**Robotic lawn mower: product brief**

**Who and why**
- Home owners with small, uneven lawns want the grass kept short without doing it themselves.
- We sell under our own brand and have the mower made under contract. Retailers order different colours, so colour must be settled late in assembly without disturbing tested, sealed parts.

**Volume and cost**
- 60,000 a year.
- Factory cost at most €190, without the docking station.

**Mowing**
- Cut at least 200 mm wide. The owner sets its height, at least from 25 to 50 mm, without tools.
- Cutter speed 2,300 rpm.
- 70 minutes on one charge at an average of 25 W, from an 18 V battery.
- At least 0.3 m/s on the level. Climbs 35 per cent.

**Size and mass**
- At most 700 x 570 x 290 mm and 10.5 kg.

**Use and safety**
- Lives outdoors in sun and rain: IPX4.
- EN 50636-2-107. Cutting ends within 2 s of a stop command or of the mower being lifted.
- Settings cannot be reached while it cuts.
- Notices obstacles on any side and survives meeting them at full speed.
- Every control takes a 150 N push from a hand.
- The owner changes worn cutting edges with one hand tool.

**Must fit**
- Our existing station. The mower drives in nose first. Two sprung contacts press inward on faces 122 mm apart, about 160 mm above the ground, and supply 28 V at 1.3 A.
- Our boundary-wire signal.

**The maker**
- A plastics moulder with its own metal shop and an assembly line. Its presses have cold runners only, and assembly is by hand with electric drivers.

**Design reasoning**

**What the lawn asks of the machine**

I assume 9.2 kg and a rolling drag of a tenth of the weight. On a 35 per cent slope the wheels must push 9.2 × 9.81 × (0.33 + 0.1 × 0.94) = 38 N. The energy is 25 W × 1.17 h = 29 Wh. Level driving takes 9 N × 0.38 m/s = 3.4 W, about 6 W from the battery. With 2 W for electronics, some 17 W is left for cutting.

That settles the width. A 280 mm cut would fit into 570 mm, but if cutting power grows with width it needs 17 × 280 / 220 = 22 W, and the total passes 25 W. I choose 220 mm.

**Four wheels around the cutter**

Two driven wheels stand at the rear and two casters at the front. The cutter lies between them, 200 mm ahead of the drive axle, so its height follows the ground at both ends.

A single front caster saves one wheel and fits into 700 mm. But it sweeps a circle of 74 mm radius in the middle of the nose, up to 88 mm high. The sealed tub has its floor at 76 mm there, and would have to end behind the caster. With the stems 146 mm to each side, the casters swing beside the tub and pass the blade circle by 202 − 110 − 74 = 18 mm.

**A sealed machine under a loose shell**

The outside could be the sealed housing, with a bumper strip in front. A strip misses the sides, and a new colour would mean a new housing to seal and test. So a tub and an upper chassis form the sealed machine, and a loose shell over them is the bumper. A cover snaps onto the shell as the last step. The cover and the hatch carry the colour.

The shell sits on three ball posts on coil springs and moves 10 mm. Rings under it meet two rubber buffers after 5.5 mm. The 7.4 kg under the shell brings ½ × 7.4 × 0.38² = 0.53 J to a head-on bump. At an estimated 25 N/mm each, the buffers take ½ × 50 × 4.5² = 0.51 J in the last 4.5 mm, and the post springs take the rest. That leaves out the drives, which push on until they are cut off: at rated torque 2 × 2.5 / 0.111 = 45 N, or up to 0.45 J over 10 mm. Stiffer buffers or a faster cut-off must be worked out.

The front post has a stem that rises 10 mm when the nose is lifted. Magnets in the stem and nose work Hall sensors inside the sealed chassis, so sensing the shell needs no moving part through its wall.

**Cutting on 17 watts**

A rigid bar passes every stone's shock to the shaft. Three small blades that swing on screws fold back instead. Each weighs about 2.4 g and pulls with 0.0024 × 241² × 0.093 = 13 N. A 48 mm brushless motor drives the disc directly at 2,300 rpm and gives 0.08 N m, or 19 W. The disc and blades have an inertia of about 0.0008 kg m². Stopping them in 2 s takes 0.0008 × 241 / 2 = 0.10 N m, against a peak of 0.15 N m.

A plate fixed to the disc would rub the grass at 24 m/s. The 200 mm aluminium skid plate therefore turns freely on two bearings, 6 mm below the blades. Three 12 mm holes in it let a 2.5 mm hex key reach the blade screws.

**Setting the height by hand**

A motorised lift needs a fourth motor with its driver, which would eat into the €190. A knob turns a helical cam by 140 degrees each way, and the motor carrier hangs on it by a hook. That gives 20 mm up and down from 40 mm. A sprung pawl holds each tooth, 8.75 degrees or 1.25 mm apart. Two 8 mm rods guide the carrier, and springs press it down. A rubber bellows closes the floor. I estimate 14.3 N of weight and spring force at the lowest cut, against 7 N from bellows and lead.

**Driving the wheels**

Each wheel is 222 mm across its lugs. It needs 38 / 2 × 0.111 = 2.1 N m, and the 36 mm planetary gearmotor is rated at 2.5 N m, with 5 N m at peak. At 33 rpm the mower runs at 0.38 m/s. A 300 N shock at the tyre's middle acts 26.5 mm outside the step where the shaft narrows to 10 mm with a flat. With 86 mm³ there, the bending stress is about 90 MPa. The wheel nut's 3 kN adds 3,000 / 74 = 41 MPa, and the sum of about 130 MPa, even doubled for the notch at the step, is below the 340 MPa at which normalised C45 yields.

The caster rods are 8 mm stainless. A quarter of the weight, 23 N, acts 38 mm from the upright leg: 23 × 38 / 50 = 17 MPa. Ten times that is still below the 205 MPa yield of annealed 304.

**Stop first, then open**

The knob, keys and display lie under one hatch, and the stop button is its latch. The button opens two switches at 3.7 degrees and frees the hatch at 7.1 degrees. A third switch senses the shut hatch. All three lie in series in the run line. A break drops a latch, the controller brakes the motors, and a timer cuts the bridges after two seconds.

**Materials and tools**

Most outer plastic parts are ASA, for the sun; the hatch is PC, which needs a UV-stabilised grade and a weathering test. Motor mounts, carrier and disc are PA6-GF30 for stiffness, and sliding parts are mostly acetal. At 60,000 a year, moulds and stamping dies pay. Wheel and disc hubs are die-cast zinc with broached bores.

Cold runners are awkward for a shell 630 mm long. Its runner lies in the hatch opening and feeds four points on the edge, and a 12 mm cutter then mills the gates off. The cover is filled the same way. Neither needs slides. One mould makes all four caster wheel halves.

**Power, leads and water**

Five 18650 cells give 18 V × 2.1 Ah = 38 Wh. They lie behind a gasketed cover underneath. The charger takes the station's 28 V and gives 1.33 A.

A 5 mm foam cord in a 3.6 mm groove seals the tub, closed by 14 screws. Lip seals close the motor shafts. The charging leads unplug under the nose, so the shell comes off. On the main board only the three motors, which are wired alike, share the 8-way plug. The main switch and the charging lead both have two ways. Swapped, they would put the station's 28 V in series with the battery, so their plugs differ in pitch: 3.96 mm for the switch and 2.5 mm, rated at 3 A, for the charging lead's 1.3 A. On the front board the lift and bump sensors share a 3-way plug. Swapped, a lift would pass for a bump and the disc would run on, so the final test of every mower must lift the nose and see the disc stop. As service could still swap them, one must get a 4-way plug. The ribbon and the Hall leads have loops, so the lid can be laid aside while they are plugged in.

**Building and servicing it**

Casters, drives and the bench-built height unit go into the tub, then the boards. The lid is built separately with posts, console and stop button, plugged in and screwed down. Knob, hatch, wheels, disc, skid plate and battery follow, then the shell and last the cover. For service the shell pulls off its balls.

**Check against the brief**

- Size: met, 630 x about 500 x 255 mm against 700 x 570 x 290. Mass: met, 9.2 kg against 10.5.
- Cut: met, 220 mm wide and 20 to 60 mm high, where 200 and 25 to 50 are asked. Cutter speed: met, 2,300 rpm.
- Speed: met, 0.38 m/s for at least 0.3. Slope: torque suffices, 2.1 N m of the rated 2.5; grip on wet grass is to be tested.
- 18 V: met. 70 minutes: the battery holds 38 Wh for 29; the 25 W average is to be tested.
- IPX4: to be tested.
- EN 50636-2-107: to be tested. The skirt stands about 135 mm outside the blade circle abreast of the cutter, but the wheel openings need the standard's probes.
- Two-second stop: missed when the tail is lifted, because only the front post senses a lift at once. Otherwise to be tested. Both rear posts must get the same stem, magnet and Hall sensor; how these fit into the upper chassis is to be worked out. A tilt sensor on the main board is there for lifts by the tub's grip. To be tested: whether a head-on bump low on the skirt tips the tail up and passes for a lift, and whether the tilt sensor, which must ignore the 19 degrees of a 35 per cent slope, trips soon enough.
- Settings out of reach while cutting: missed for up to two seconds, because the hatch springs open while the disc is still braking. A solenoid bolt must hold it shut until the disc is at rest, at some cost; its place and its drive are to be worked out.
- Obstacles: missed at the sides of the tail, where the shell meets the stop frame after about 3 mm. Elsewhere the buffers must first be matched to the drives' push, then tested. The frame must be narrowed, by how much is to be worked out, as the rear ball sockets leave little room for a wider opening. The tail also needs its own magnet and sensor, as a push there hardly moves the nose.
- 150 N on controls: to be tested. Two ribs under the stop frame's rear carry a hand on its rim.
- Blade change: met, one hex key.
- Late colour: met; hatch and cover both go on after the tub is sealed.
- Station: the strips' faces are 122 mm apart and about 153 to 170 mm above the ground, as asked; docking and the wire signal are to be tested.
- 60,000 a year: served by moulds and dies. Cost: not costed; parts, tools and assembly must be added up against the €190 before release. The hand-set height, direct cutter drive and shared caster mould serve it.

There are two more weak spots. At 2 mm the skid plate's rim would yield at an estimated 80 N, and the mower's 90 N could bend it into the blades. At 3 mm it stands 80 × (3 / 2)² = 180 N. But its two bearings, 6 mm apart, then take 90 × 100 / 6 = 1,500 N each, and a 698 is rated for only about 900 N at rest. Larger bearings or a wider spacing must be worked out. The cover over the charging plug clears the blades at the highest cut by about 8 mm, less with play. That stays open: the carrier's play at the blade tips must be worked out, and if it takes too much, the cover must be made shallower.

The model that follows doesn't yet have the 4-way sensor plug, the rear posts' lift sensors, the hatch bolt, the narrower stop frame, the tail's bump sensor or stronger skid bearings. Next:
1. Redraw tail, stop frame, hatch lock, skid bearings and sensor plug, and match the buffers to the drives' push; release waits for all of them.
2. Try lifts, stops and bumps on a first mower.

design.py (build123d, millimetres) builds the pieces and their assembly, and ends with product, the parts list, where each made piece names the folder of its shop programs. Its other words: bodies: what moves as one, the first standing still; joins: how the copies of a body hold; joints: a tree, each at 0 in the pose drawn; after: joints that move first; holds_by: the pair that keeps a setting, or hand, or load; stops: copies that meet at the end of a range; loops: pins that close a linkage; followers: pushed along until they touch; rolls: how it runs on the floor; springs: their two ends; cables: drawn only; order: each copy with the way it comes from, and how far; show: about six seconds of the product at work; along: threaded on before the wire is fixed; flexes: a piece that bends as the hinge; slings: cloth or cord fast to two bodies; bends: pressed aside as the other moves; yearly: how many are made in a year; spec: the ratings, loads, sizes and flows of such a product; drives: what moves each axis. Part 1 of 4:

FILE: design.py
"""Robotic lawn mower: x across, the nose toward -y, z up, the origin on the ground under the rear axle."""
import functools
import math

from build123d import *


# ---------------------------------------------------------------- the skin
# Each line runs round the left half of the body, from the middle of the nose to the middle of the tail; its points are spline poles.
FOOT_Z = 32
FOOT = [(x, y, FOOT_Z) for x, y in [
    (0, -490), (30, -489), (56, -486), (66, -484), (84, -481), (96, -478), (125, -470), (160, -458), (196, -442), (227, -420), (246, -388),
    (250, -345), (251, -300), (250, -258), (247, -218), (243, -186), (239, -164), (234, -144), (231, -122), (232, -92), (236, -64), (239, -20),
    (240, 30), (238, 74), (218, 104), (180, 124), (135, 135), (97, 139), (76, 140), (58, 140), (30, 140), (0, 140)]]
STEP_EDGE = [
    (0, -485, 56), (30, -484, 56), (56, -480, 56), (66, -478, 56), (82, -470, 72), (94, -467, 72), (122, -460, 73), (156, -448, 75), (190, -433, 77), (220, -411, 78), (238, -382, 76),
    (243, -342, 70), (244, -299, 66), (243, -257, 64), (241, -218, 62), (237, -186, 62), (233, -164, 62), (228, -144, 62), (225, -122, 66), (226, -92, 100), (230, -64, 120), (234, -20, 130),
    (234, 29, 130), (232, 71, 130), (213, 100, 130), (177, 120, 124), (133, 132, 120), (96, 137, 120), (76, 138, 120), (58, 138, 120), (30, 138, 120), (0, 138, 120)]
STEP_ROOT = [
    (0, -475, 66), (29, -474, 66), (53, -470, 66), (62, -468, 66), (76, -460, 81), (89, -457, 81), (118, -449, 82), (151, -438, 83), (185, -425, 85), (215, -405, 88), (233, -378, 92),
    (237, -340, 94), (236, -298, 94), (233, -257, 96), (225, -218, 96), (212, -186, 100), (203, -162, 107), (198, -142, 114), (199, -121, 126), (211, -92, 190), (222, -64, 210), (227, -20, 220),
    (228, 28, 224), (225, 67, 226), (206, 93, 222), (173, 113, 206), (131, 126, 164), (95, 131, 134), (76, 132, 130), (58, 132, 130), (30, 132, 130), (0, 132, 130)]
SHOULDER = [
    (0, -470, 90), (28, -469, 90), (52, -464, 91), (61, -462, 92), (75, -457, 95), (88, -453, 96), (116, -445, 98), (149, -434, 101), (182, -421, 105), (211, -401, 110), (228, -375, 113),
    (232, -338, 115), (231, -297, 118), (229, -257, 124), (218, -216, 123), (200, -181, 129), (184, -159, 148), (181, -142, 176), (186, -118, 191), (197, -92, 212), (214, -64, 233), (219, -20, 238),
    (219, 26, 242), (215, 61, 243), (198, 85, 241), (168, 105, 233), (129, 120, 222), (94, 127, 218), (76, 128, 214), (58, 128, 212), (30, 128, 212), (0, 128, 212)]
SEAM = [
    (0, -464, 97), (27, -463, 97), (51, -458, 98), (60, -456, 99), (73, -451, 101), (86, -447, 102), (114, -439, 104), (146, -428, 107), (178, -415, 111), (205, -396, 116), (221, -371, 120),
    (224, -336, 122), (224, -296, 125), (223, -256, 131), (212, -216, 130), (192, -181, 138), (172, -162, 155), (170, -143, 186), (172, -117, 198), (184, -92, 217), (200, -64, 238), (202, -20, 243),
    (203, 24, 248), (200, 55, 250), (187, 76, 248), (162, 97, 240), (127, 114, 230), (93, 123, 226), (76, 124, 221), (58, 124, 219), (30, 124, 219), (0, 124, 219)]
RIDGE = [
    (0, -460, 108), (27, -459, 108), (50, -454, 109), (59, -452, 110), (72, -448, 111), (85, -444, 112), (112, -435, 115), (144, -424, 118), (175, -410, 122), (200, -390, 128), (214, -365, 134),
    (218, -331, 140), (218, -294, 147), (217, -256, 156), (203, -223, 161), (181, -192, 172), (163, -173, 183), (160, -148, 201), (159, -117, 211), (161, -92, 224), (183, -63, 245), (186, -20, 250),
    (182, 20, 254), (176, 47, 255), (165, 64, 255), (148, 80, 248), (123, 103, 237), (91, 118, 234), (75, 120, 226), (58, 120, 224), (30, 120, 224), (0, 120, 224)]
CREASE = [
    (0, -454, 119), (26, -453, 119), (49, -448, 120), (58, -446, 120), (71, -443, 121), (84, -440, 121), (110, -430, 124), (141, -419, 127), (171, -404, 131), (193, -383, 138), (204, -358, 146),
    (208, -325, 156), (209, -291, 167), (205, -256, 180), (190, -230, 192), (168, -203, 204), (156, -184, 210), (153, -154, 214), (150, -120, 218), (148, -92, 221), (145, -63, 225), (139, -20, 231),
    (135, 16, 235), (132, 42, 237), (130, 60, 238), (127, 76, 239), (116, 95, 239), (89, 113, 239), (73, 116, 230), (57, 116, 227), (30, 116, 227), (0, 116, 227)]
CROWN = [
    (0, -372, 190), (18, -371, 190), (34, -369, 190), (43, -367, 190), (53, -365, 189), (64, -362, 189), (83, -356, 187), (104, -348, 186), (124, -337, 186), (139, -321, 188), (147, -302, 191),
    (150, -279, 196), (150, -255, 201), (147, -229, 207), (138, -207, 212), (126, -186, 217), (120, -169, 220), (119, -146, 223), (119, -117, 227), (119, -90, 230), (117, -61, 233), (114, -20, 236),
    (111, 13, 238), (107, 36, 238), (106, 58, 239), (104, 78, 239), (98, 96, 239), (83, 108, 239), (70, 112, 231), (56, 112, 228), (30, 112, 228), (0, 112, 228)]
OPENING = [
    (0, -279, 210), (9, -279, 210), (18, -278, 210), (26, -277, 210), (33, -275, 210), (40, -273, 210), (47, -270, 210), (54, -266, 210), (60, -262, 210), (66, -256, 211), (70, -248, 212),
    (73, -237, 214), (76, -222, 216), (78, -204, 219), (81, -186, 222), (83, -170, 224), (84, -155, 226), (86, -136, 229), (87, -113, 231), (88, -88, 234), (89, -60, 236), (89, -20, 238),
    (89, 10, 239), (82, 28, 239), (82, 56, 239), (81, 80, 239), (80, 96, 239), (77, 104, 238), (68, 107, 231), (55, 108, 228), (30, 108, 228), (0, 108, 228)]
LIP_IN, LIP_DOWN = 2, 7  # the cover's lip round the hatch opening
BLENDS = (0, 3, 3, 4, 0, 4, 3, None, 2.5, 0)  # how far each line is rounded off; None is the crown
SKIRT_WALL, COVER_WALL, DECK_WALL, COVER_GAP = 3, 2, 3, 0.3
DECK_DEPTH = COVER_WALL + COVER_GAP  # the shell's deck lies under the cover
SEAM_GAP = 0.6

SCOOP = Plane((0, -450, 96), (1, 0, 0), (0, -3, 4))  # the floor of the hollow round the nose
SCOOP_FLOOR = [(86, -50), (84, 10), (78, 66), (69, 104), (54, 121)]
SCOOP_BRIM = [(116, -50), (116, 10), (120, 72), (112, 140), (74, 176)]
SCOOP_DEEP, SCOOP_ROUND = 24, (0, 60, 60, 20, 20)
NOSE_TOP = Plane((0, -453, 155), (1, 0, 0), (0, -1, 5))
NOSE_FRONT_W, NOSE_REAR_W, NOSE_LONG, NOSE_R = 37, 56, 112, 6  # half widths at its top
NOSE_SIDE_LEAN, NOSE_FRONT_LEAN = 12, 7
NOSE_BLEND, NOSE_BLEND_SIDE, NOSE_BLEND_FRONT = [(-0.03, 1.4), (0.02, 0.75), (0.1, 0.32), (0.22, 0.08), (0.4, -0.06)], 9, 4  # its foot runs out into the hollow: shares of its height and of these two widths
BADGE_SEAT, BADGE = Plane((0, -454, 147), (1, 0, 0), (0, -10, 1)), [(27, -47, 8), (29, 3, 0)]  # the shallow panel on its front
ARCH_X = 172  # inner edge of the wheel opening
ARCH = [(-136, 20, 0), (-127, 174), (-92, 196), (-30, 216), (70, 226), (160, 226), (170, 20, 0)]
TAIL_CLEAR = 72  # the skirt is higher at the tail
COVER_SNAPS = [-140, -30, 62]  # where the cover's lip carries a snap tab on each side
RUNNER_Y, GATE_CUTTER, GATE_NOTCH = -170, 12, 0.8  # shell and cover are filled from the hatch opening, by a cold runner in place of hot drops; their gates are milled off
COVER_PINS, PIN_CUP, GROMMET_T = [(130, -345), (160, 10)], 9, 1.5  # pins under the cover plug into grommets in the shell

# ---------------------------------------------------------------- charging contacts (on the nose's top plane) and nose magnet
WING = [(30, 6), (58, 14), (58, 78), (43, 86)]
WING_TOP, WING_SEAT, WING_WALL = 1.6, -8, 2.4
WING_LINES = (47.5, 52)  # two lines along its top
WING_SCREWS = [(37.2, 28), (43.8, 68)]
WING_LEAD = (40, 48)
STRIP_T, STRIP_R, STRIP_HIGH, STRIP_FROM, STRIP_TO = 1, 2, 8, 16, 74
MAGNET_AT, MAGNET_Z = (0, -366), 159

# ---------------------------------------------------------------- hatch, stop button and console
HATCH_ROWS = [(-310, 197, 176), (-260, 215, 198), (-210, 229, 215), (-160, 237, 228), (-110, 241, 235), (-60, 243, 239), (-10, 243, 240), (40, 243, 240)]  # y, crown, 80 out
HATCH = [(28, -265, 60), (56, -248, 16), (68, -195, 200), (78, -105, 400), (78, 13, 6), (46, 13, 6), (39, 24, 6)]
HATCH_FOOT, HATCH_WALL, HATCH_TAIL = 204, 2.4, 226
HINGE_Y, HINGE_Z, HINGE_D, HATCH_OPEN = -258, 208, 4, 85
HINGE_KNUCKLES, HINGE_LUG = [(12.2, 15.7), (19.3, 22.8)], (16, 19)  # from and to, across
HINGE_BASE, HINGE_SCREWS = 2.5, [(32, -246), (48, -226)]
COIL_R, COIL_WIRE, COIL_PITCH, COIL_TURNS, COIL_LEG, COIL_SLOPE = 3.25, 1.5, 1.55, 14, 16, 20.4  # the spring that opens the hatch
HATCH_REST = (36, -10)  # two feet on the console, the left one with a magnet
CATCH_X, CATCH_Z, CATCH_PLAY, CATCH_SLOPE = 21, 231.5, 0.5, 26  # the latch; its faces are square to the line from the pivot
CATCH_OUT, CATCH_LAP = 3.5, 1.9  # the stop switches trip at 3.7 degrees of the button's swing, and the hooks let go at 7.1
HINGE_PEG, PEG_D, PROP_BORE = (40, -236), 3, 2.6  # pegs on the deck place the hinge block and the console
FRAME = [(43, 33, 4), (50, 17, 4), (77, 17, 6), (71, 94, 8)]
FRAME_TOP, FRAME_BOSS, FRAME_BOSS_Z = 241, (62, 25), 228
FRAME_RIB_T, FRAME_RIB_L = 1, 10  # two ribs in the rear wall stand on the console, in line with its rear screws
BUTTON = [(36, 56, 4), (42, 44, 4), (63, 44, 7), (58, 84, 7)]
BUTTON_FOOT, BUTTON_TOP = 233, 250
PIVOT_Y, PIVOT_Z, PIN_D, BUTTON_SWING = 33, 216.2, 3, 12
BUTTON_SPRING_Y, STOP_SWITCH = 68, (52, 48.5)
SWITCH_W, SWITCH_T, SWITCH_H, SWITCH_PLUNGER, SWITCH_PRESSED = 13.3, 5.3, 6.5, 3.7, 3.1
SWITCH_STROKE, SWITCH_PITCH = 3.5, 5.08
CONSOLE = [(65, -152, 6), (70, -110, 100), (70, 92, 8)]  # the console lies under the hatch
CONSOLE_FOOT, CONSOLE_TOP, CONSOLE_WALL = 200, 212, 2.4
CONSOLE_SCREWS = [(58.5, -118), (62, -40), (60, 80)]
DISPLAY_Y, DISPLAY_W, DISPLAY_H = -118, 76, 42
KEY_W, KEY_H, KEY_SWITCH_H = 11, 9, 2.3
KEYS = ([(x, y) for y in (-54, -41, -28) for x in (15, 0, -15)] + [(0, -15)]
        + [(0, -82), (0, -69), (15, -75), (-15, -75), (-30, -69), (38, -82), (38, -69), (-45, -82), (-45, -69)])
KEY_BOARD_Z, KEY_BOARD_W, KEY_BOARD_L, KEY_BOARD_Y = 205.2, 108, 142, -75
KEY_BOARD_SCREWS = [(48, -140), (48, -45), (48, -10)]
KEY_BOARD_POSTS = [(7.5, -47.5), (26, -76), (48, -90), (0, -92), (7.5, -21.5)]
RIBBON_SLOT, STOP_PLUG_X, STOP_WAY = (0, 2), 24, (24, 24)  # the stop switches' plug goes down through the deck, and up into its socket
BOARD_T = 1.6

# ---------------------------------------------------------------- chassis, all of it
WALL = 3
RIM_Z, FRONT_FLOOR, REAR_FLOOR, RAMP = 140, 76, 42, (-82, -48)
TUB = [(16, -384, 14), (36, -352, 12), (72, -346, 14), (84, -296, 40), (106, -258, 40), (122, -70, 200), (122, 102, 16)]
TUB_DRAFT, TUB_SPRUE, LID_SPRUE = 2, (16, -49), (0, 24)
CORD_D, GROOVE_W, GROOVE_DEEP, RIM_OUT, RIM_H = 5, 5.4, 3.6, 7.4, 6.2
RIM_SCREWS = [(54, -359), (93, -301), (119.5, -215), (127.5, -120), (132, -52), (132, 52), (70, 112)]
WING_TRAY = [(66, -350, 0), (164, -363, 18), (170, -322, 30), (150, -280, 30), (110, -232, 0), (66, -280, 0)]
WING_LID = [(66, -350, 0), (164, -363, 18), (170, -322, 10), (166, -314, 3), (66, -296, 0)]
WING_FLOOR, WING_DRAINS = 116, [(112, -346), (108, -331), (120, -308), (150, -308), (130, -268)]
BUFFER_AT, BUFFER_TOP, BUFFER_D, BUFFER_PEG, BUFFER_PEG_H = (132, -290), 178, 25, 14, 17
BUFFER_PLAY, BUFFER_RING_Z = 5.5, 171  # a ring under the shell meets each buffer after this much of a bump, from any side
PLATEAU_Z, DECK_Z = 150, 199
TOWER = [(34, -261, 14), (60, -246, 14), (73, -216, 30), (73, 94, 10)]
TOWER_STEP = [(42, -266, 14), (90, -236, 20), (96, -20, 14)]
WELL = [(58, -262, 14), (76, -236, 14), (76, -128, 16)]
WELL_TOP = 128
BAY_W, BAY_L, BAY_ROOF, BAY_SEAT = 140, 76, 66, REAR_FLOOR - 1  # the battery bay
BATTERY_W, BATTERY_L, BATTERY_H, BATTERY_Z, BATTERY_PAD = 96, 69, 21, 43, 3
BAY_SCREWS, BAY_RIB_Z, BATTERY_PAD_SIZE = [(82, -28), (82, 28), (0, -47.5), (0, 47.5)], 53, (40, 30)
GRIP_W, GRIP_L, GRIP_Y = 100, 24, 64  # the carrying grip
SWITCH_AT = (80, 56)
GROMMETS = [((-52, -312), FRONT_FLOOR), ((60, 16), BAY_ROOF), ((-80, 56), REAR_FLOOR)]  # charging leads, battery lead, leak-test port
LEAD_PLUG_Y, LEAD_PLUG_D, LEAD_PLUG_NECK, LEAD_PLUG_L = -330, 10, 8, 32  # the shell's charging leads unplug under the nose
LEAD_COVER_W, LEAD_COVER_L, LEAD_COVER_H, LEAD_COVER_EAR, LEAD_COVER_SCREWS = 21, 38.5, 13.5, 2.4, [(-35.5, -333), (-35.5, -316)]
LEAD_COVER_KNEE, LEAD_COVER_SLOPE = -314, 35  # behind this its floor rises, clear of the blades at the highest cut
WALL_FORKS, CUTTER_FORK = [(-92, -200, 106), (-98, -100, 106)], (-22, -76, 96)  # slotted ribs that hold the cables
VENT_Z, VENT_FACE, VENT_SCREW = 104, 108, 20
MAIN_BOARD_Y, MAIN_BOARD_FOOT, MAIN_BOARD_W, MAIN_BOARD_H, MAIN_BOARD_SHOULDER, MAIN_BOARD_NECK = 90, 62, 224, 82, 64, 196
BOARD_CLIP = (104, 78)
FRONT_BOARD_Y, FRONT_BOARD_FOOT, FRONT_BOARD_W, FRONT_BOARD_H = -339, 83, 108, 44
SENSOR_BOARD_W, SENSOR_BOARD_L, SENSOR_SCREW = 30, 14, 11
LIFT_BOARD_DOWN, LIFT_BOSS_UP = 7, 2.8  # from the front post's seat; the board's two blind bosses rise into the post's foot
GASKET_T, GASKET_GAP, GASKET_D = 1.5, 1.2, 43
BIG_SCREW, SMALL_SCREW = 4.2, 2.9
PILOT = {BIG_SCREW: 3.4, SMALL_SCREW: 2.3}
CLEAR = {BIG_SCREW: 4.8, SMALL_SCREW: 3.4}
BOSS = {BIG_SCREW: 8.6, SMALL_SCREW: 6.2}

# ---------------------------------------------------------------- drive wheels
WHEEL_R, WHEEL_X, WHEEL_W = 111, 217, 33
TYRE_R, RIM_R, FACE_R, TAB_R, LUGS = 106.5, 101, 96, 83, 16
DISH, TAB_ANGLE = 17, 20
TYRE_STRETCH, BARB_Z = 0.8, -28  # the tyre is stretched over a barb on the rim
CAP_R, CAP_BASE_R, CAP_LOBE_R, CAP_TURN = 26, 36, 48, TAB_ANGLE + 60
HUB_AF, HUB_FROM = 19, 174
PAD_X, GEARBOX_X = 134, 160
MOUNT_SCREWS = [(24, 13), (24, -13)]
GEARBOX_D, GEARBOX_L, MOTOR_L, GEARBOX_PCD, SHAFT_D, SHAFT_FLAT = 36, 42, 64, 28, 10, 9
GEARBOX_PILOT, HUB_SHORT = 16, 0.2  # the nut squeezes the wheel by this much, and then clamps the hub on the shaft's shoulder
SEAL_BORE, SEAL_D, WHEEL_SEAL_W, CUTTER_SEAL_W = 12, 18, 5, 3  # lip seals on all three motor shafts

# ---------------------------------------------------------------- casters
CASTER_X, CASTER_Y, CASTER_R, CASTER_W, TRAIL = 146, -340, 44, 48, 30
ROD_D, ROD_BEND, ROD_SIDE, ROD_ARM_Z, ROD_TOP = 8, 12, 38, 96, 141
STEM_BEARINGS, CASTER_BEARING, BEARING_SEAT = (116, 130), 10, 21.88  # 608 bearings, held against their shoulders by a collar and a retainer on the rod
CASTER_SCREW_R = 23

# ---------------------------------------------------------------- cutter and height unit
CUTTER_Y, CUT_Z, CUT_STROKE = -200, 40, 20
DISC_R, BLADE_R, SKID_R, SKID_Z, SKID_T = 98, 88, 100, 31, 3
BLADE_L, BLADE_W, BLADE_T, BLADE_TIP = 35, 18, 0.6, 22
DISC_SCREW_R, SKID_SCREW_R, MOTOR_SCREW_R = 19, 15, 14
CUTTER_MOTOR_D, CUTTER_MOTOR_Z, CUTTER_MOTOR_L, SPINDLE_D, SPINDLE_FLAT = 48, 68, 45, 8, 7.2
CUP_R, EAR_Z, SPRING_SEAT, EAR_TOP, GUIDE_X, GUIDE_D, GUIDE_SLOT, GUIDE_ROD_L = 29, 106, 122, 154, 56, 8, 0.6, 110
COLLAR_R, COLLAR_Z, TIE_Z, CUFF_Z, BELLOWS_WALL = 46, 70, 72.5, 64, 1
CAM_R, CAM_FOOT, CAM_Z, KNOB_TURN = 34, 134.5, 160, 140
UNIT_Z, UNIT_LEGS, UNIT_FOOT = 185, [(44, -38), (44, 38)], 118
TEETH_R, TOOTH_DEEP, TOOTH_PITCH, JOURNAL_D = 41, 2.4, 8.75, 19
STUB_D, STUB_TOP, KNOB_SEAT, KNOB_D, KNOB_FLAT = 26, 212, 206, 24.4, 23
PAWL_BOSS, PAWL_END, PAWL_WALL = 48.5, 55, 66

# ---------------------------------------------------------------- ball posts
REAR_POST, FRONT_POST = (99.5, 40, PLATEAU_Z), (0, -305, 104)
POST_H, POST_PIVOT, BALL_D, POST_SCREW_R = 72, 23, 12, 17
POST_SPRING_Z, POST_SPRING_L, POST_SPRING_D, POST_WIRE = 3, 39, 21, 3
POST_LUGS = [(0, 5.05), (180, 3.25)]  # angle, and height on the spring, of the lugs that lie between its turns
SOCKET_R, POCKET_R, BUMP, LIFT = 8.8, 28, 10, 10


# ---------------------------------------------------------------- modelling helpers
def tan(angle):
    return math.tan(math.radians(angle))


def polar(radius, angle, x=0, y=0):
    return x + radius * math.cos(math.radians(angle)), y + radius * math.sin(math.radians(angle))


def both(half):
    """A whole outline, anticlockwise, from its half at +x that runs toward +y."""
    return [*half, *((-p[0], *p[1:]) for p in half[::-1] if p[0])]


def sides(places):
    return [(s * p[0], *p[1:]) for p in places for s in ((1, -1) if p[0] else (1,))]


def oblong(w, h, x=0, y=0):
    return [(x + w / 2, y - h / 2), (x + w / 2, y + h / 2), (x - w / 2, y + h / 2), (x - w / 2, y - h / 2)]


def outline(points, radius=0, grow=0, z=0):
    """The anticlockwise polygon, grown, at height z, its corners rounded (a third number is a corner's own radius)."""
    flat, edges, ends = [Vector(p[0], p[1], z) for p in points], [], []
    for k, p in enumerate(flat):
        a, b = (p - flat[k - 1]).normalized(), (flat[(k + 1) % len(flat)] - p).normalized()
        turn = math.atan2(a.cross(b).Z, a.dot(b))
        out = Vector(a.Y + b.Y, -a.X - b.X).normalized()
        p += out * (grow / math.cos(turn / 2))
        r = points[k][2] if len(points[k]) > 2 else radius
        r = max(r + math.copysign(1, turn) * grow, 0.3) if r and abs(turn) > 1e-6 else 0
        back = r * abs(math.tan(turn / 2))
        ends.append((p - a * back, p - out * math.copysign(r / math.cos(turn / 2) - r, turn), p + b * back, r))
    for k, (start, middle, end, r) in enumerate(ends):
        if r:
            edges.append(Edge.make_three_point_arc(start, middle, end))
        edges.append(Edge.make_line(end, ends[(k + 1) % len(ends)][0]))
    return Wire(edges)


def stack(points, levels, radius=0, at=Plane.XY):
    """A solid through the outline at each (height, growth)."""
    wires = [at * outline(points, radius, grow, z) for z, grow in levels]
    if len(levels) == 2 and levels[0][1] == levels[1][1]:
        return Solid.extrude(Face(wires[0]), at.z_dir * (levels[1][0] - levels[0][0]))
    return Solid.make_loft(wires, ruled=True)


def prism(points, z0, z1, draft=0, radius=0, grow=0, at=Plane.XY):
    """The outline from z0 to z1; with draft it narrows toward z1."""
    return stack(points, [(z0, grow), (z1, grow - abs(z1 - z0) * tan(draft))], radius, at)


def brick(x0, x1, y0, y1, z0, z1, draft=0, radius=0, at=Plane.XY):
    return prism(oblong(abs(x1 - x0), abs(y1 - y0), (x0 + x1) / 2, (y0 + y1) / 2), z0, z1, draft, radius, at=at)


def turned(profile, x=0, y=0, at=Plane.XY):
    """The closed (radius, height) profile revolved about an upright axis through x, y."""
    return at * Pos(x, y) * Solid.revolve(Face(Wire.make_polygon([(r, 0, z) for r, z in profile])), 360, Axis.Z)


def peg(d, z0, z1, x=0, y=0, draft=0, at=Plane.XY):
    """A round from z0, where it is d across, to z1; with draft it narrows toward z1."""
    return turned([(0, z0), (d / 2, z0), (d / 2 - abs(z1 - z0) * tan(draft), z1), (0, z1)], x, y, at)


def ring(outer, inner, z0, z1, x=0, y=0, draft=0, at=Plane.XY):
    lean = abs(z1 - z0) * tan(draft)
    return turned([(inner / 2, z0), (outer / 2, z0), (outer / 2 - lean, z1), (inner / 2 + lean, z1)], x, y, at)


def waisted(d, z0, waist, z1, x=0, slot=0):
    """A guide bore formed by two cores that meet at its waist; a slot takes up the scatter between two rods."""
    levels = [(z, abs(z - waist) * tan(0.6)) for z in (z0, waist, z1)]
    return stack(oblong(d + slot, d + 0.02, x), levels, d / 2) if slot else turned([(0, z0), *[(d / 2 + grow, z) for z, grow in levels], (0, z1)], x)


def rib(a, b, z0, z1, thick=1.8, draft=0.5, at=Plane.XY):
    """A straight rib from a to b, rooted at z0."""
    n = Vector(b[1] - a[1], a[0] - b[0]).normalized() * (thick / 2)
    return prism([(p[0] + s * n.X, p[1] + s * n.Y) for p, s in ((a, 1), (b, 1), (b, -1), (a, -1))], z0, z1, draft, at=at)


def around(shape, count, start=0):
    return [Rot(0, 0, start + 360 * k / count) * shape for k in range(count)]


def paired(shape):
    return [shape, shape.mirror(Plane.YZ)]


def ball(d, x=0, y=0, z=0):
    return Pos(x, y, z) * Solid.make_sphere(d / 2)


def pole_line(poles):
    """Half a line of the skin, a cubic spline that meets the middle plane square."""
    flip = lambda p: Vector(-p.X, p.Y, p.Z)
    ends = [(flip(n) + p * 4 + n) / 6 for p, n in ((poles[0], poles[1]), (poles[-1], poles[-2]))]
    inner = [ends[0], (poles[0] * 2 + poles[1]) / 3, *poles[1:-1], (poles[-1] * 2 + poles[-2]) / 3, ends[1]]
    return Edge.make_bspline(inner, [0] * 3 + list(range(len(poles))) + [len(poles) - 1] * 3, 3)


def along(line, k):
    before = line[k - 1] if k else Vector(-line[1].X, line[1].Y, line[1].Z)
    after = line[k + 1] if k + 1 < len(line) else Vector(-line[-2].X, line[-2].Y, line[-2].Z)
    return (after - before).normalized()


def outward(line, by, down=0):
    """The line moved out in plan, and down."""
    return [p + Vector(along(line, k).Y, -along(line, k).X).normalized() * by - Vector(0, 0, down) for k, p in enumerate(line)]


def toward(line, other, by, most=0.4):
    return [p + (q - p) * min(by / (q - p).length, most) for p, q in zip(line, other)]


def sunk(lines, depths):
    """The lines of a skin, each moved in by its depth, square to the bands on both sides."""
    moved = []
    for i, (line, depth) in enumerate(zip(lines, depths)):
        bands = [(lines[j], lines[j + 1]) for j in (i - 1, i) if 0 <= j < len(lines) - 1]
        normals = [[along(line, k).cross(b[k] - a[k]).normalized() for a, b in bands] for k in range(len(line))]
        moved.append([p - (n[0] + n[-1]) * (depth / (1 + n[0].dot(n[-1]))) for p, n in zip(line, normals)])
    return moved


def spans(lines, blends):
    """The bands from the first line to the last, straight and rounded in turn."""
    out, last = [], lines[0]
    for i in range(1, len(lines) - 1):
        if blends[i] == 0:
            start = end = lines[i]
        elif blends[i] is None:
            start, end = last, toward(lines[i + 1], lines[i], blends[i + 1]) if blends[i + 1] else lines[i + 1]
        else:
            start, end = last if blends[i - 1] is None else toward(lines[i], lines[i - 1], blends[i]), toward(lines[i], lines[i + 1], blends[i])
        out += [[last, [(a + b) / 2 for a, b in zip(last, start)], start]] * (start is not last)
        out += [[start, [(a + p * 2 + b) / 4 for a, p, b in zip(start, lines[i], end)], end]] * (start is not end)
        last = end
    return out + [[last, lines[-1]]] * (last is not lines[-1])


def straight(*lines):
    return [[a, b] for a, b in zip(lines, lines[1:])]


def sewn(bands, caps=()):
    """A solid from bands of half the skin, their mirror images and flat caps."""
    faces = [Shell.make_loft([Wire([pole_line(line)]) for line in band], ruled=len(band) == 2).face() for band in bands]
    faces += [face.mirror(Plane.YZ) for face in faces]
    faces += [Face(Wire([pole_line(line), pole_line(line).mirror(Plane.YZ)])) for line in caps]
    return Solid(Shell(faces)).fix()


def level(line, z):
    return [Vector(p.X, p.Y, z) for p in line]


# ---------------------------------------------------------------- shell and top cover
@functools.cache
def skin(skirt=0, top=0):
    """The ten lines of the skin, sunk by one depth below the seam and another from there on."""
    lines = [[Vector(p) for p in line] for line in (FOOT, STEP_EDGE, STEP_ROOT, SHOULDER, SEAM, RIDGE, CREASE, CROWN, OPENING)]
    lines = sunk(lines + [outward(lines[-1], -LIP_IN, LIP_DOWN)], [skirt] * 4 + [top] * 6)
    return [level(lines[0], FOOT_Z), *lines[1:]]


def deck_edge(depth):
    """The deck ends a little short of the cover's lip."""
    deck = skin(0, DECK_DEPTH)
    return outward(toward(deck[8], deck[7], 3), (depth - DECK_DEPTH) * tan(3), depth - DECK_DEPTH)


def deck_spans(skirt, top):
    """From the foot to the deck's edge."""
    return spans([*skin(skirt, top)[:8], deck_edge(top)], (*BLENDS[:4], 3, *BLENDS[5:8], 0))


@functools.cache
def shell_wall():
    face, deck = skin(), skin(0, DECK_DEPTH)
    edge, root = toward(face[4], face[3], SEAM_GAP), toward(deck[4], skin(DECK_DEPTH, DECK_DEPTH)[3], SEAM_GAP)
    outer = spans([*face[:4], edge], BLENDS[:5]) + straight(edge, root) + spans([root, *deck[5:8], deck_edge(DECK_DEPTH)], (0, *BLENDS[5:8], 0))
    inner = deck_spans(SKIRT_WALL, DECK_DEPTH + DECK_WALL)
    return sewn(outer + inner + [[outer[0][0], inner[0][0]], [outer[-1][-1], inner[-1][-1]]])


@functools.cache
def under_shell():
    """All that lies under the middle of the shell's wall."""
    bands = deck_spans(SKIRT_WALL / 2, DECK_DEPTH + DECK_WALL / 2)
    foot, edge = bands[0][0], bands[-1][-1]
    inside = outward(edge, -2, 0.3)
    below, well = level(foot, FOOT_Z - 6), level(outward(edge, -6), 180)
    return sewn(straight(below, foot) + bands + straight(edge, inside, well), [below, well])


@functools.cache
def cover_wall():
    outer, inner = (spans(skin(d, d)[4:], BLENDS[4:]) for d in (0, COVER_WALL))
    return sewn(outer + inner + [[outer[0][0], inner[0][0]], [outer[-1][-1], inner[-1][-1]]])


@functools.cache
def under_cover():
    """All that lies under the middle of the cover's wall; it leaves the wall just above its two edges."""
    face, middle = skin(), skin(COVER_WALL / 2, COVER_WALL / 2)
    first, last = toward(middle[4], middle[5], 0.5), toward(middle[9], middle[8], 0.5)
    brim = outward(toward(face[4], face[5], 0.3), 2)
    inside = outward(last, -3)
    below, well = level(outward(face[0], 4), 60), level(outward(last, -6), 180)
    apron = [Vector(a.X, a.Y, b.Z - 1) for a, b in zip(outward(face[0], 0), brim)]
    return sewn(straight(below, apron, brim, first) + spans([first, *middle[5:9], last], BLENDS[4:]) + straight(last, inside, well), [below, well])


def scoop(wall=0, floor=0):
    """The hollow round the nose: its sides sunk by wall, its floor by floor."""
    shift = wall / 0.5
    rows = [[(a + (c - a) * t, b + (d - b) * t, r) for (a, b), (c, d), r in zip(SCOOP_FLOOR, SCOOP_BRIM, SCOOP_ROUND)] for t in (-floor / SCOOP_DEEP, 1, 1)]
    return Solid.make_loft([SCOOP * outline(both(row), 0, shift, z) for row, z in zip(rows, (-floor, SCOOP_DEEP, SCOOP_DEEP + 40))], ruled=True)


def nose_corners(wall):
    top = [NOSE_TOP.from_local_coords(Vector(x, y, -wall)) for x, y in both([(NOSE_FRONT_W - wall, wall), (NOSE_REAR_W - wall, NOSE_LONG - wall)])]
    foot = [Vector(p.X + math.copysign((p.Z - 70) * tan(NOSE_SIDE_LEAN), p.X), p.Y + (p.Z - 70) * (tan(2) if p.Y > NOSE_TOP.origin.Y + 20 else -tan(NOSE_FRONT_LEAN)), 70) for p in top]
    return top, foot


def nose_blend(wall=0):
    """The flare at the foot of the nose; it dies away toward the rear."""
    top, foot = nose_corners(wall)
    floor = [Axis(a, b - a).intersect(SCOOP.offset(-wall)) for a, b in zip(top[:2], foot)]
    wires = []
    for up, out in NOSE_BLEND:
        front, rear = (a + (b - a) * up for a, b in zip(floor, top))
        front, rear = front + Vector(NOSE_BLEND_SIDE * out, 0, 0) + SCOOP.y_dir * (1 if wall else -NOSE_BLEND_FRONT * out), rear + Vector(-2, -4, -3)
        slope = Vector(0, rear.Y - front.Y, rear.Z - front.Z)
        wires.append(Plane((0, front.Y, front.Z), (1, 0, 0), Vector(1, 0, 0).cross(slope)) * outline(both([(front.X, 0), (rear.X, slope.length)]), NOSE_R - wall + 1 + NOSE_BLEND_SIDE * out))
    return Solid.make_loft(wires)


def nose(wall=0):
    """The block that carries the charging strips."""
    top, foot = nose_corners(wall)
    block = Solid.make_loft([Wire.make_polygon(foot), Wire.make_polygon(top)], ruled=True)
    return block.fillet(NOSE_R - wall, [e for e in block.edges() if e.center().Z > 71])


def arch():
    """The opening for the left wheel."""
    return prism(ARCH[::-1], 0, 120, radius=14, at=Plane((ARCH_X, 0, 0), (0, 1, 0), (1, 0, 0))) & prism(oblong(200, 500, ARCH_X + 100), 20, 240, 3)


def on_nose(shape):
    return paired(NOSE_TOP * shape)


def posts():
    return [(*p[:2], p[2] + POST_H) for p in sides([REAR_POST, FRONT_POST])]


def station(line, y):
    """How far along the line it passes y."""
    return min((k / 600 for k in range(601)), key=lambda t: abs((line @ t).Y - y))


def gate_places(poles):
    """Front, tail, left and right on the edge of the opening: each gate, and the cutter's middle when it has cut it off."""
    edge = pole_line(poles)
    side = edge @ station(edge, RUNNER_Y)
    gates = [(0, (edge @ 0).Y, (edge @ 0).Z), (0, (edge @ 1).Y, (edge @ 1).Z), *sides([(side.X, RUNNER_Y, side.Z)])]
    gates = [Vector(*(round(v, 1) for v in gate)) for gate in gates]
    return [(gate, gate - Vector(gate.X, gate.Y - RUNNER_Y).normalized() * (GATE_CUTTER / 2 - GATE_NOTCH)) for gate in gates]


def gate_notches(poles):
    return [peg(GATE_CUTTER, at.Z - 4, at.Z + 6, at.X, at.Y) for _, at in gate_places(poles)]


@functools.cache
def snap_places():
    """The foot of the cover's lip at each snap tab on the left; x points away from the opening."""
    lip = pole_line(skin()[9])
    nearest = [station(lip, y) for y in COVER_SNAPS]
    return [Pos(*(round(v, 1) for v in lip @ t)) * Rot(0, 0, round(math.degrees(math.atan2(-(lip % t).X, (lip % t).Y)))) for t in nearest]


def at_snaps(shape):
    return [side for place in snap_places() for side in paired(place * shape)]


@functools.cache
def pin_places():
    """The cover's face over each locating pin."""
    return sides([(x, y, round(max(p.Z for p, _ in cover_wall().find_intersection_points(Axis((x, y, 0), (0, 0, 1)))))) for x, y in COVER_PINS])


def pin_holes():
    return [peg(6, z - PIN_CUP - GROMMET_T - 0.5, z - PIN_CUP + 0.5, x, y) for x, y, z in pin_places()]


def eye_room(foot=-2.2):
    return at_snaps(brick(-4.8, 8.6, -9.8, 9.8, 68, foot, 1))


def rebate():
    """The seat of the left contact holder; its rear wall stands upright."""
    brim = [(x, y + 4 * (y > STRIP_TO)) for x, y in WING]
    return Solid.make_loft([outline(WING, 2, 0.3, WING_SEAT), outline(brim, 2, 1.2, WING_SEAT + 18)], ruled=True)


def contact_holes(reach=2):
    return [peg(4.2, p.Z - reach, p.Z + reach, p.X, p.Y) for x, y in sides([*WING_SCREWS, WING_LEAD]) for p in [NOSE_TOP.from_local_coords(Vector(x, y, WING_SEAT - WING_WALL / 2))]]


def make_shell(degated=True):
    room = nose(SKIRT_WALL).fuse(nose_blend(SKIRT_WALL)).cut(*on_nose(prism(WING, WING_SEAT - WING_WALL, 10, -14, 2, 1.6))) & scoop(10, 6)
    magnet = peg(7, MAGNET_Z, MAGNET_Z + 14, *MAGNET_AT, -0.5) - peg(PILOT[SMALL_SCREW], MAGNET_Z, MAGNET_Z + 9, *MAGNET_AT)
    # seats for the three ball sockets, rings round the two buffers, cups for the cover's pins and eyes for its snap tabs
    seats = [turned([(SOCKET_R + 0.02, z - 8), (SOCKET_R + 2, z - 8), (SOCKET_R + 2.4, z + 30), (SOCKET_R - 1.4, z + 30), (SOCKET_R - 1.1, z + 8.5), (SOCKET_R - 0.15, z + 8.5)], x, y) for x, y, z in posts()]
    rings = [ring(bore + 5, bore - 0.6, BUFFER_RING_Z + 34, BUFFER_RING_Z, x, y, 0.5) for x, y in sides([BUFFER_AT]) for bore in [BUFFER_D + 2 * BUFFER_PLAY]]
    cups = [peg(14.6, z - PIN_CUP - GROMMET_T, z + 4, x, y, -1) for x, y, z in pin_places()]
    hangers = at_snaps(brick(7.1, 9.8, -8, 8, -3, 14, -0.5))
    eyes = at_snaps(brick(-3, 9.8, -8, 8, -4.6, -2.2) - brick(-0.35, 2.8, -5.4, 5.4, -6, 0))
    with BuildPart() as shell:
        add([shell_wall(), scoop(DECK_DEPTH + DECK_WALL, DECK_WALL) & under_shell(), *(Compound(seats + rings + cups + hangers) & under_shell()).solids(), *eyes])
        add([scoop(DECK_DEPTH), *paired(arch()), tail_notch(), *eye_room(), *pin_holes(), *[peg(11, z - PIN_CUP, z + 6, x, y, -1) for x, y, z in pin_places()]], mode=Mode.SUBTRACT)
        add((nose().fuse(nose_blend()) - prism(both(BADGE), 0, 8, -20, at=BADGE_SEAT)) & scoop(DECK_DEPTH + 1, 1))
        add([room - magnet, *on_nose(rebate()), *contact_holes(), *gate_notches(deck_edge(DECK_DEPTH + DECK_WALL / 2)) * degated], mode=Mode.SUBTRACT)
    return shell.part


def tail_notch():
    return brick(-200, 200, 60, 200, 20, TAIL_CLEAR)


def within_seam(by):
    rings = [level(outward(skin()[4], -by), z) for z in (60, 270)]
    return sewn([rings], rings)


def snap_tab():
    return prism([(-0.1, 1.5), (-0.2, -4.7), (-0.9, -4.7), (-0.9, -5.2), (0.2, -7.6), (1.1, -7.6), (1.4, 1.5)], -5, 5, at=Plane.XZ)


def make_top_cover(degated=True):
    notch = prism(both([(*p, r) for p, r in zip(SCOOP_FLOOR, SCOOP_ROUND)]), -1, 4, grow=2.6, at=SCOOP)
    pins = Compound([turned([(1.1, z - PIN_CUP - 5.5), (1.7, z - PIN_CUP - 5.5), (2.17, z - PIN_CUP - 4), (2.32, z + 4), (0.9, z + 4)], x, y) for x, y, z in pin_places()]) & under_cover()
    with BuildPart() as cover:
        add([cover_wall(), scoop(COVER_WALL, -COVER_GAP) & under_cover() & within_seam(1), *pins.solids(), *at_snaps(snap_tab())])
        add([scoop(0, 6), notch, nose(-COVER_GAP), *gate_notches(skin()[9]) * degated], mode=Mode.SUBTRACT)
    return cover.part


# ---------------------------------------------------------------- charging contacts
def make_contact_holder():
    """The left one, on the nose's top plane."""
    seat = WING_SEAT + STRIP_T
    with BuildPart() as holder:
        add(stack(WING, [(seat, 0), (WING_TOP - 1.2, -0.2), (WING_TOP, -1.4)], 2.5))
        add(prism(WING, seat, WING_TOP - 2, 1, 2.5, -2), mode=Mode.SUBTRACT)
        add([peg(BOSS[SMALL_SCREW], seat, WING_TOP - 1.5, x, y, -0.5) for x, y in WING_SCREWS])
        add([peg(PILOT[SMALL_SCREW], seat, WING_TOP - 1.4, x, y) for x, y in WING_SCREWS], mode=Mode.SUBTRACT)
        add([brick(x, x + 0.8, 17, 76, WING_TOP - 0.5, WING_TOP + 1) for x in WING_LINES], mode=Mode.SUBTRACT)
    return holder.part


def make_right_contact_holder():
    with BuildPart() as holder:
        add(make_contact_holder())
        mirror(about=Plane.YZ, mode=Mode.REPLACE)
    return holder.part


def strip_flat():
    """The strip's flat part, up to its bend."""
    edge = WING[1][0]
    return [(31.5, STRIP_FROM, 1), (edge, STRIP_FROM, 0), (edge, STRIP_TO, 0), (41.2, STRIP_TO, 1)]


def make_charging_strip():
    edge = WING[1][0]
    with BuildPart() as strip:
        add(prism(strip_flat(), WING_SEAT, WING_SEAT + STRIP_T))
        with BuildSketch(Plane.XZ.offset(-STRIP_TO)):
            with Locations((edge, WING_SEAT + STRIP_T + STRIP_R)):
                Circle(STRIP_R + STRIP_T)
                Circle(STRIP_R, mode=Mode.SUBTRACT)
                Rectangle(10, 10, align=(Align.MIN, Align.MAX), mode=Mode.INTERSECT)
            with Locations((edge + STRIP_R, WING_SEAT + STRIP_T + STRIP_R)):
                Rectangle(STRIP_T, STRIP_HIGH - STRIP_T - STRIP_R, align=Align.MIN)
        extrude(amount=STRIP_TO - STRIP_FROM)
        add([peg(CLEAR[SMALL_SCREW], WING_SEAT - 1, WING_SEAT + 2, x, y) for x, y in WING_SCREWS], mode=Mode.SUBTRACT)
        add(peg(2, WING_SEAT - 1, WING_SEAT + 2, *WING_LEAD), mode=Mode.SUBTRACT)  # the lead is soldered in here
    return strip.part


def make_right_charging_strip():
    with BuildPart() as strip:
        add(make_charging_strip())
        mirror(about=Plane.YZ, mode=Mode.REPLACE)
    return strip.part


# ---------------------------------------------------------------- hatch, stop button and console
ACROSS = Plane((0, 0, 0), (0, 1, 0), (1, 0, 0))  # sketches in y and z, extruded along x


@functools.cache
def hatch_body(wall=0):
    rows = []
    for y, crown, side in HATCH_ROWS:
        drop = wall * math.hypot(1, (243 - crown) / 100)
        ends = [Vector(x, y, crown - (crown - side) * (x / 80) ** 2 - drop) for x in (-90, 0, 90)]
        rows.append(Wire([Edge.make_three_point_arc(*ends), *Wire.make_polygon([ends[2], (90, y, 150), (-90, y, 150), ends[0]], close=False).edges()]))
    body = prism(both(HATCH), HATCH_FOOT - bool(wall), 250, 1.5, grow=0.8 - wall) & Solid.make_loft(rows)
    roof = max(body.faces(), key=lambda f: f.center().Z * f.area)
    return body.solid().fillet(3.2 - wall, roof.edges())


def hatch_notch():
    return prism(oblong(142, 40, 0, 20), HATCH_FOOT - 2, HATCH_TAIL, 3)


def hinge_bore(d, start=-70, end=70):
    return peg(d, start, end, HINGE_Y, HINGE_Z, at=ACROSS)


def make_hatch():
    rear = HATCH[-1][1]
    web = [(HINGE_Y - 8, HATCH_FOOT), (HINGE_Y + 3, HATCH_FOOT), (HINGE_Y + 46, HATCH_FOOT + 23), (HINGE_Y - 8, HATCH_FOOT + 23)]
    with BuildPart() as hatch:
        add(hatch_body())
        add(hatch_body(HATCH_WALL), mode=Mode.SUBTRACT)
        add(hatch_notch(), mode=Mode.SUBTRACT)
        # knuckles, feet and catches
        for a, b in HINGE_KNUCKLES:
            add(paired(prism(web, a - 1, b + 1, at=ACROSS).fuse(hinge_bore(9.8, a - 1, b + 1)) & brick(a, b, HINGE_Y - 10, HINGE_Y + 50, HATCH_FOOT - 2, HATCH_FOOT + 24, -0.5) & hatch_body(1)))
        add([hinge_bore(HINGE_D), *paired(hinge_bore(HINGE_D + 0.4, HINGE_KNUCKLES[1][1] + 1))], mode=Mode.SUBTRACT)
        for x, y in sides([HATCH_REST]):
            add(peg(8.6, CONSOLE_TOP, 250, x, y, -0.5) & hatch_body(1))
            add([peg(6.04, CONSOLE_TOP, CONSOLE_TOP + 3.2, x, y), peg(5.2, CONSOLE_TOP, CONSOLE_TOP + 27.6, x, y, 0.6)], mode=Mode.SUBTRACT)
        catch = [(rear - 1, HATCH_TAIL), (rear + 1.2, HATCH_TAIL), (rear + CATCH_OUT, CATCH_Z - 0.8), (rear + CATCH_OUT, CATCH_Z), (rear - 1, CATCH_Z - (CATCH_OUT + 1) * tan(CATCH_SLOPE))]
        add(paired(prism(catch, CATCH_X - 5, CATCH_X + 5, at=ACROSS)))
    return hatch.part


HATCH_STOP = HINGE_Y + (HINGE_Z - HATCH_FOOT - (HINGE_Z - DECK_Z) * math.cos(math.radians(HATCH_OPEN))) / math.sin(math.radians(HATCH_OPEN))
COIL_HALF = COIL_PITCH * (COIL_TURNS + (180 - COIL_SLOPE) / 360) / 2

def make_hinge_block():
    """The open hatch's front wall comes to lie on its front face."""
    lean, top = 90 - HATCH_OPEN, DECK_Z + HINGE_BASE
    lug = [(HINGE_Y - 3.7, HINGE_Z - 3.7, 3.6), (HATCH_STOP + 1, HINGE_Z - 4.5), (HATCH_STOP + 1, top - 1), (-243, top - 1), (-244, HINGE_Z - 1), (-253, HINGE_Z + 3.7, 4), (HINGE_Y - 3.7, HINGE_Z + 3.7, 3.6)]
    with BuildPart() as block:
        add(prism(both([(30, HATCH_STOP, 3), (39, -250, 3), (55, -228, 4), (52, -219, 3), (39, -219, 2), (22, -236, 8), (9, -242, 8)]), DECK_Z, top, lean))
        add(brick(-24, 24, HATCH_STOP, HATCH_STOP + 3.4, DECK_Z, HINGE_Z - 4.8, lean))
        add(paired(prism(lug, *HINGE_LUG, at=ACROSS) & brick(*HINGE_LUG, -270, -230, DECK_Z, 215, 0.8)))
        add(paired(rib((sum(HINGE_LUG) / 2, -246), (41, -222.5), top - 1, HINGE_Z - 1.5, 2.6, 2)))
        add(paired(brick(COIL_HALF - 2, COIL_HALF + 2, HINGE_Y + COIL_LEG - 4, HINGE_Y + COIL_LEG - 0.5, top - 1, HINGE_Z - COIL_R - COIL_WIRE / 2, 3)))  # the spring's leg lies here
        add([hinge_bore(HINGE_D + 0.15), *[peg(CLEAR[SMALL_SCREW], DECK_Z, top, x, y, -2) for x, y in sides(HINGE_SCREWS)]], mode=Mode.SUBTRACT)
        x, y = HINGE_PEG
        add([peg(PEG_D + 0.1, DECK_Z, top, x, y, -2), prism(oblong(PEG_D + 1.1, PEG_D + 0.1, -x, y), DECK_Z, top, -2, PEG_D / 2)], mode=Mode.SUBTRACT)
    return block.part


def coil_legs():
    """Root and direction of the hatch spring's upper and lower leg, about the hinge's axis."""
    return [(Vector(s * COIL_HALF, *polar(COIL_R, root)), Vector(0, *polar(1, way))) for s, root, way in ((-1, 90 + COIL_SLOPE, COIL_SLOPE), (1, 270, 0))]


def make_hatch_spring():
    with BuildPart() as spring:
        add(ring(2 * COIL_R + COIL_WIRE, 2 * COIL_R - COIL_WIRE, -COIL_HALF - COIL_WIRE / 2, COIL_HALF + COIL_WIRE / 2, at=ACROSS))
        add([peg(COIL_WIRE - 0.02, 0, COIL_LEG, at=Plane(root, z_dir=way)) for root, way in coil_legs()])
    return spring.part


def frame_slots():
    """Ways for the button's arms and their pivot."""
    return brick(-30, 30, 28, 38, CONSOLE_TOP - 1, PIVOT_Z + 5, 3).fuse(*paired(brick(CATCH_X - 2.4, CATCH_X + 2.4, 29, 39, CONSOLE_TOP - 1, BUTTON_FOOT + 4, 0.5)))


def make_stop_frame():
    wall = CONSOLE_WALL
    with BuildPart() as frame:
        add(stack(both(FRAME), [(CONSOLE_TOP, 0.6), (FRAME_TOP - 3, 0), (FRAME_TOP - 0.8, -1.2), (FRAME_TOP, -3.2)]))
        add(stack(both(FRAME), [(CONSOLE_TOP, 0.6 - wall), (FRAME_TOP - 3.8, -wall), (FRAME_TOP - wall, -wall - 1.2)]), mode=Mode.SUBTRACT)
        add(prism(both([*BUTTON[:3], (BUTTON[3][0], BUTTON[3][1] + 1.7, 7)]), FRAME_TOP - 3, FRAME_TOP + 1, 1, grow=0.75), mode=Mode.SUBTRACT)
        add(frame_slots(), mode=Mode.SUBTRACT)
        for x, y in sides([FRAME_BOSS]):
            add(peg(BOSS[SMALL_SCREW], FRAME_BOSS_Z, FRAME_TOP - 1, x, y, -0.5))
            add(peg(PILOT[SMALL_SCREW], FRAME_BOSS_Z, FRAME_TOP - wall, x, y), mode=Mode.SUBTRACT)
        add(paired(brick(29, 31, BUTTON[3][1] + 3.1, FRAME[3][1] - 1.5, BUTTON_FOOT + 2.4, FRAME_TOP - 1, -0.5)))  # the button rests against these
        x, rear = CONSOLE_SCREWS[-1][0], FRAME[3][1]
        add(paired(brick(x - FRAME_RIB_T / 2, x + FRAME_RIB_T / 2, rear - FRAME_RIB_L, rear - 1.5, CONSOLE_TOP, FRAME_TOP - 1, -0.5)))  # and these carry a hand on the rim
    return frame.part


def pivot_bore(d, half=70):
    return peg(d, -half, half, PIVOT_Y, PIVOT_Z, at=ACROSS)


def below_pressed(z):
    """All of the button's room that comes to lie below z when it is pressed."""
    return brick(-70, 70, 20, 100, z - 30, z).rotate(Axis((0, PIVOT_Y, PIVOT_Z), (1, 0, 0)), BUTTON_SWING)


SWITCH_TOP = CONSOLE_TOP + SWITCH_H + SWITCH_PLUNGER


def button_body(wall=0):
    return stack(both(BUTTON), [(BUTTON_FOOT, -wall), (FRAME_TOP + 1, -0.2 - wall), (BUTTON_TOP - 1 - wall, -4), (BUTTON_TOP - wall, -6)])


def make_stop_button():
    wall, hook = 2.2, HATCH[-1][1] + CATCH_OUT - CATCH_LAP
    with BuildPart() as button:
        add(button_body())
        add(brick(-34, 34, BUTTON[3][1] - 1, BUTTON[3][1] + 4.6, BUTTON_FOOT, BUTTON_FOOT + 2.4, 1, 1))
        add(stack(both(BUTTON), [(BUTTON_FOOT, -wall), (FRAME_TOP + 0.5, -wall - 0.2), (BUTTON_TOP - wall, -6)]), mode=Mode.SUBTRACT)
        barb = [(y, CATCH_Z + CATCH_PLAY + (y - hook - CATCH_LAP) * tan(CATCH_SLOPE)) for y in (hook, PIVOT_Y - 4)]
        arm = [(hook, BUTTON_FOOT), *barb, (PIVOT_Y - 3.6, PIVOT_Z - 3.4, 3), (PIVOT_Y + 2, PIVOT_Z - 3.4, 3), (BUTTON[0][1] + wall, BUTTON_FOOT - 6), (BUTTON[0][1] + wall + 0.1, BUTTON_FOOT)]
        add(paired(prism(arm, CATCH_X - 2, CATCH_X + 2, at=ACROSS) & brick(CATCH_X - 1.7, CATCH_X + 1.7, 0, 80, BUTTON_FOOT, 210, 0.6)))
        gusset = [(BUTTON[0][1] - 14, BUTTON_FOOT), (BUTTON[0][1] + 1, BUTTON_FOOT), (BUTTON[0][1] + 1, BUTTON_FOOT + 4.6)]
        lead_in = [(hook, BUTTON_FOOT), (PIVOT_Y - 1.5, BUTTON_FOOT), (PIVOT_Y - 3.5, BUTTON_FOOT + 2.6), (hook + 1.4, BUTTON_FOOT + 2.6)]
        for web in (gusset, lead_in):
            add(paired(prism(web, CATCH_X - 2, CATCH_X + 2, at=ACROSS) & brick(CATCH_X - 1.7, CATCH_X + 1.7, 0, 80, BUTTON_FOOT, BUTTON_TOP, 1)))
        add(paired(brick(CATCH_X - 0.9, CATCH_X + 0.9, BUTTON[0][1] + 1, BUTTON[3][1] - 1, BUTTON_FOOT, BUTTON_TOP, -0.6) & button_body(1)))
        add(pivot_bore(PIN_D + 0.2), mode=Mode.SUBTRACT)
        add(ring(7.6, 4, BUTTON_TOP - 1, BUTTON_TOP - 9, 0, BUTTON_SPRING_Y, 0.5))  # centres the spring
        x, y = STOP_SWITCH
        finger = brick(x - 0.8, x + 0.8, y - 3, y + 3, PIVOT_Z, BUTTON_TOP, -0.5) - below_pressed(SWITCH_TOP - SWITCH_PRESSED)
        add(paired(finger & button_body(1).fuse(brick(0, 70, 40, 60, PIVOT_Z, BUTTON_FOOT))))  # these press the switches
        add(paired(brick(CATCH_X - 0.9, CATCH_X + 0.9, BUTTON_SPRING_Y - 4, BUTTON_SPRING_Y + 4, BUTTON_FOOT, CONSOLE_TOP, 0.5) - below_pressed(CONSOLE_TOP)))  # and these end the stroke
    return button.part


def make_console():
    under = CONSOLE_TOP - CONSOLE_WALL
    with BuildPart() as console:
        add(stack(both(CONSOLE), [(CONSOLE_FOOT, 0), (CONSOLE_TOP - 1, -0.3), (CONSOLE_TOP, -1.3)]))
        add([peg(11, CONSOLE_TOP - 1, FRAME_BOSS_Z, x, y, 1.5) for x, y in sides([FRAME_BOSS])])
        add(prism(both(CONSOLE), CONSOLE_FOOT, under, 1.5, grow=-CONSOLE_WALL), mode=Mode.SUBTRACT)
        for x, y in sides([FRAME_BOSS]):
            add([peg(7.4, under - 1, FRAME_BOSS_Z - 2.4, x, y, 1.5), peg(CLEAR[SMALL_SCREW], under, FRAME_BOSS_Z, x, y)], mode=Mode.SUBTRACT)
        for x, y in sides(CONSOLE_SCREWS):
            add(peg(BOSS[SMALL_SCREW] + 0.3, CONSOLE_FOOT, under + 1, x, y, -0.5))
            add(peg(BOSS[SMALL_SCREW], DECK_Z, CONSOLE_FOOT, x, y))
            add(peg(PILOT[SMALL_SCREW], DECK_Z, under - 1, x, y), mode=Mode.SUBTRACT)
        add([brick(x - KEY_W / 2 - 0.4, x + KEY_W / 2 + 0.4, y - KEY_H / 2 - 0.4, y + KEY_H / 2 + 0.4, under - 1, CONSOLE_TOP + 1, 0, 2.4) for x, y in KEYS], mode=Mode.SUBTRACT)
        add(prism(oblong(DISPLAY_W + 1, DISPLAY_H + 1, 0, DISPLAY_Y), under - 1, CONSOLE_TOP + 1, 0, 0.5), mode=Mode.SUBTRACT)
        add(prism(oblong(DISPLAY_W + 10.6, DISPLAY_H + 10.6, 0, DISPLAY_Y), CONSOLE_TOP - 0.8, CONSOLE_TOP + 1, 0, 3.3), mode=Mode.SUBTRACT)
        add([ring(6.6, PROP_BORE, under + 1, DECK_Z, x, BUTTON_SPRING_Y, 0.5) for x in (-CATCH_X, CATCH_X)])  # props under the button's two stops
        # the button's pivot, spring seat, and the pockets in which the switches are bedded in sealant
        add(paired(brick(CATCH_X + 2.2, CATCH_X + 6.2, PIVOT_Y - 4, PIVOT_Y + 4, CONSOLE_TOP - 1, PIVOT_Z + 4, 0.5, 1)))
        add(pivot_bore(PIN_D), mode=Mode.SUBTRACT)
        add(ring(7.6, 4, CONSOLE_TOP - 1, CONSOLE_TOP + 6, 0, BUTTON_SPRING_Y, 0.5))
        for x, y in sides([STOP_SWITCH]):
            add(prism(oblong(SWITCH_W + 4.2, SWITCH_T + 4.2, x + 1.5 * x / abs(x), y), CONSOLE_TOP - 1, CONSOLE_TOP + 3, 1, 2))
            add(prism(oblong(SWITCH_W + 0.2, SWITCH_T + 0.2, x + 1.5 * x / abs(x), y), CONSOLE_TOP, CONSOLE_TOP + 4), mode=Mode.SUBTRACT)
            add(prism(oblong(11.6, 2.4, x + 1.5 * x / abs(x), y), under - 1, CONSOLE_TOP + 1), mode=Mode.SUBTRACT)
    return console.part


def make_console_gasket():
    with BuildPart() as gasket:
        add(prism(both(CONSOLE), 0, GASKET_T, grow=0.5))
        add(prism(both(CONSOLE), 0, GASKET_T, grow=-3), mode=Mode.SUBTRACT)
    return gasket.part


def make_keypad():
    """Each key hangs in a thin web over its switch; the mat is bonded to the console all round."""
    top = CONSOLE_TOP - CONSOLE_WALL - KEY_BOARD_Z - BOARD_T
    with BuildPart() as keypad:
        add(prism(both([(54, -91, 3), (54, -60, 3), (25, -60, 3), (25, -6, 3)]), 0, top))
        add([stack(oblong(KEY_W, KEY_H, x, y), [(top - 0.2, 0), (top + 3.4, -0.2), (top + 4, -0.8)], 2) for x, y in KEYS])
        add([prism(oblong(KEY_W + 2.6, KEY_H + 2.6, x, y), 0, KEY_SWITCH_H, 2, 3) for x, y in KEYS], mode=Mode.SUBTRACT)
    return keypad.part


def make_display_window():
    with BuildPart() as window:
        with BuildSketch():
            RectangleRounded(DISPLAY_W + 10, DISPLAY_H + 10, 3)
        extrude(amount=1)
    return window.part
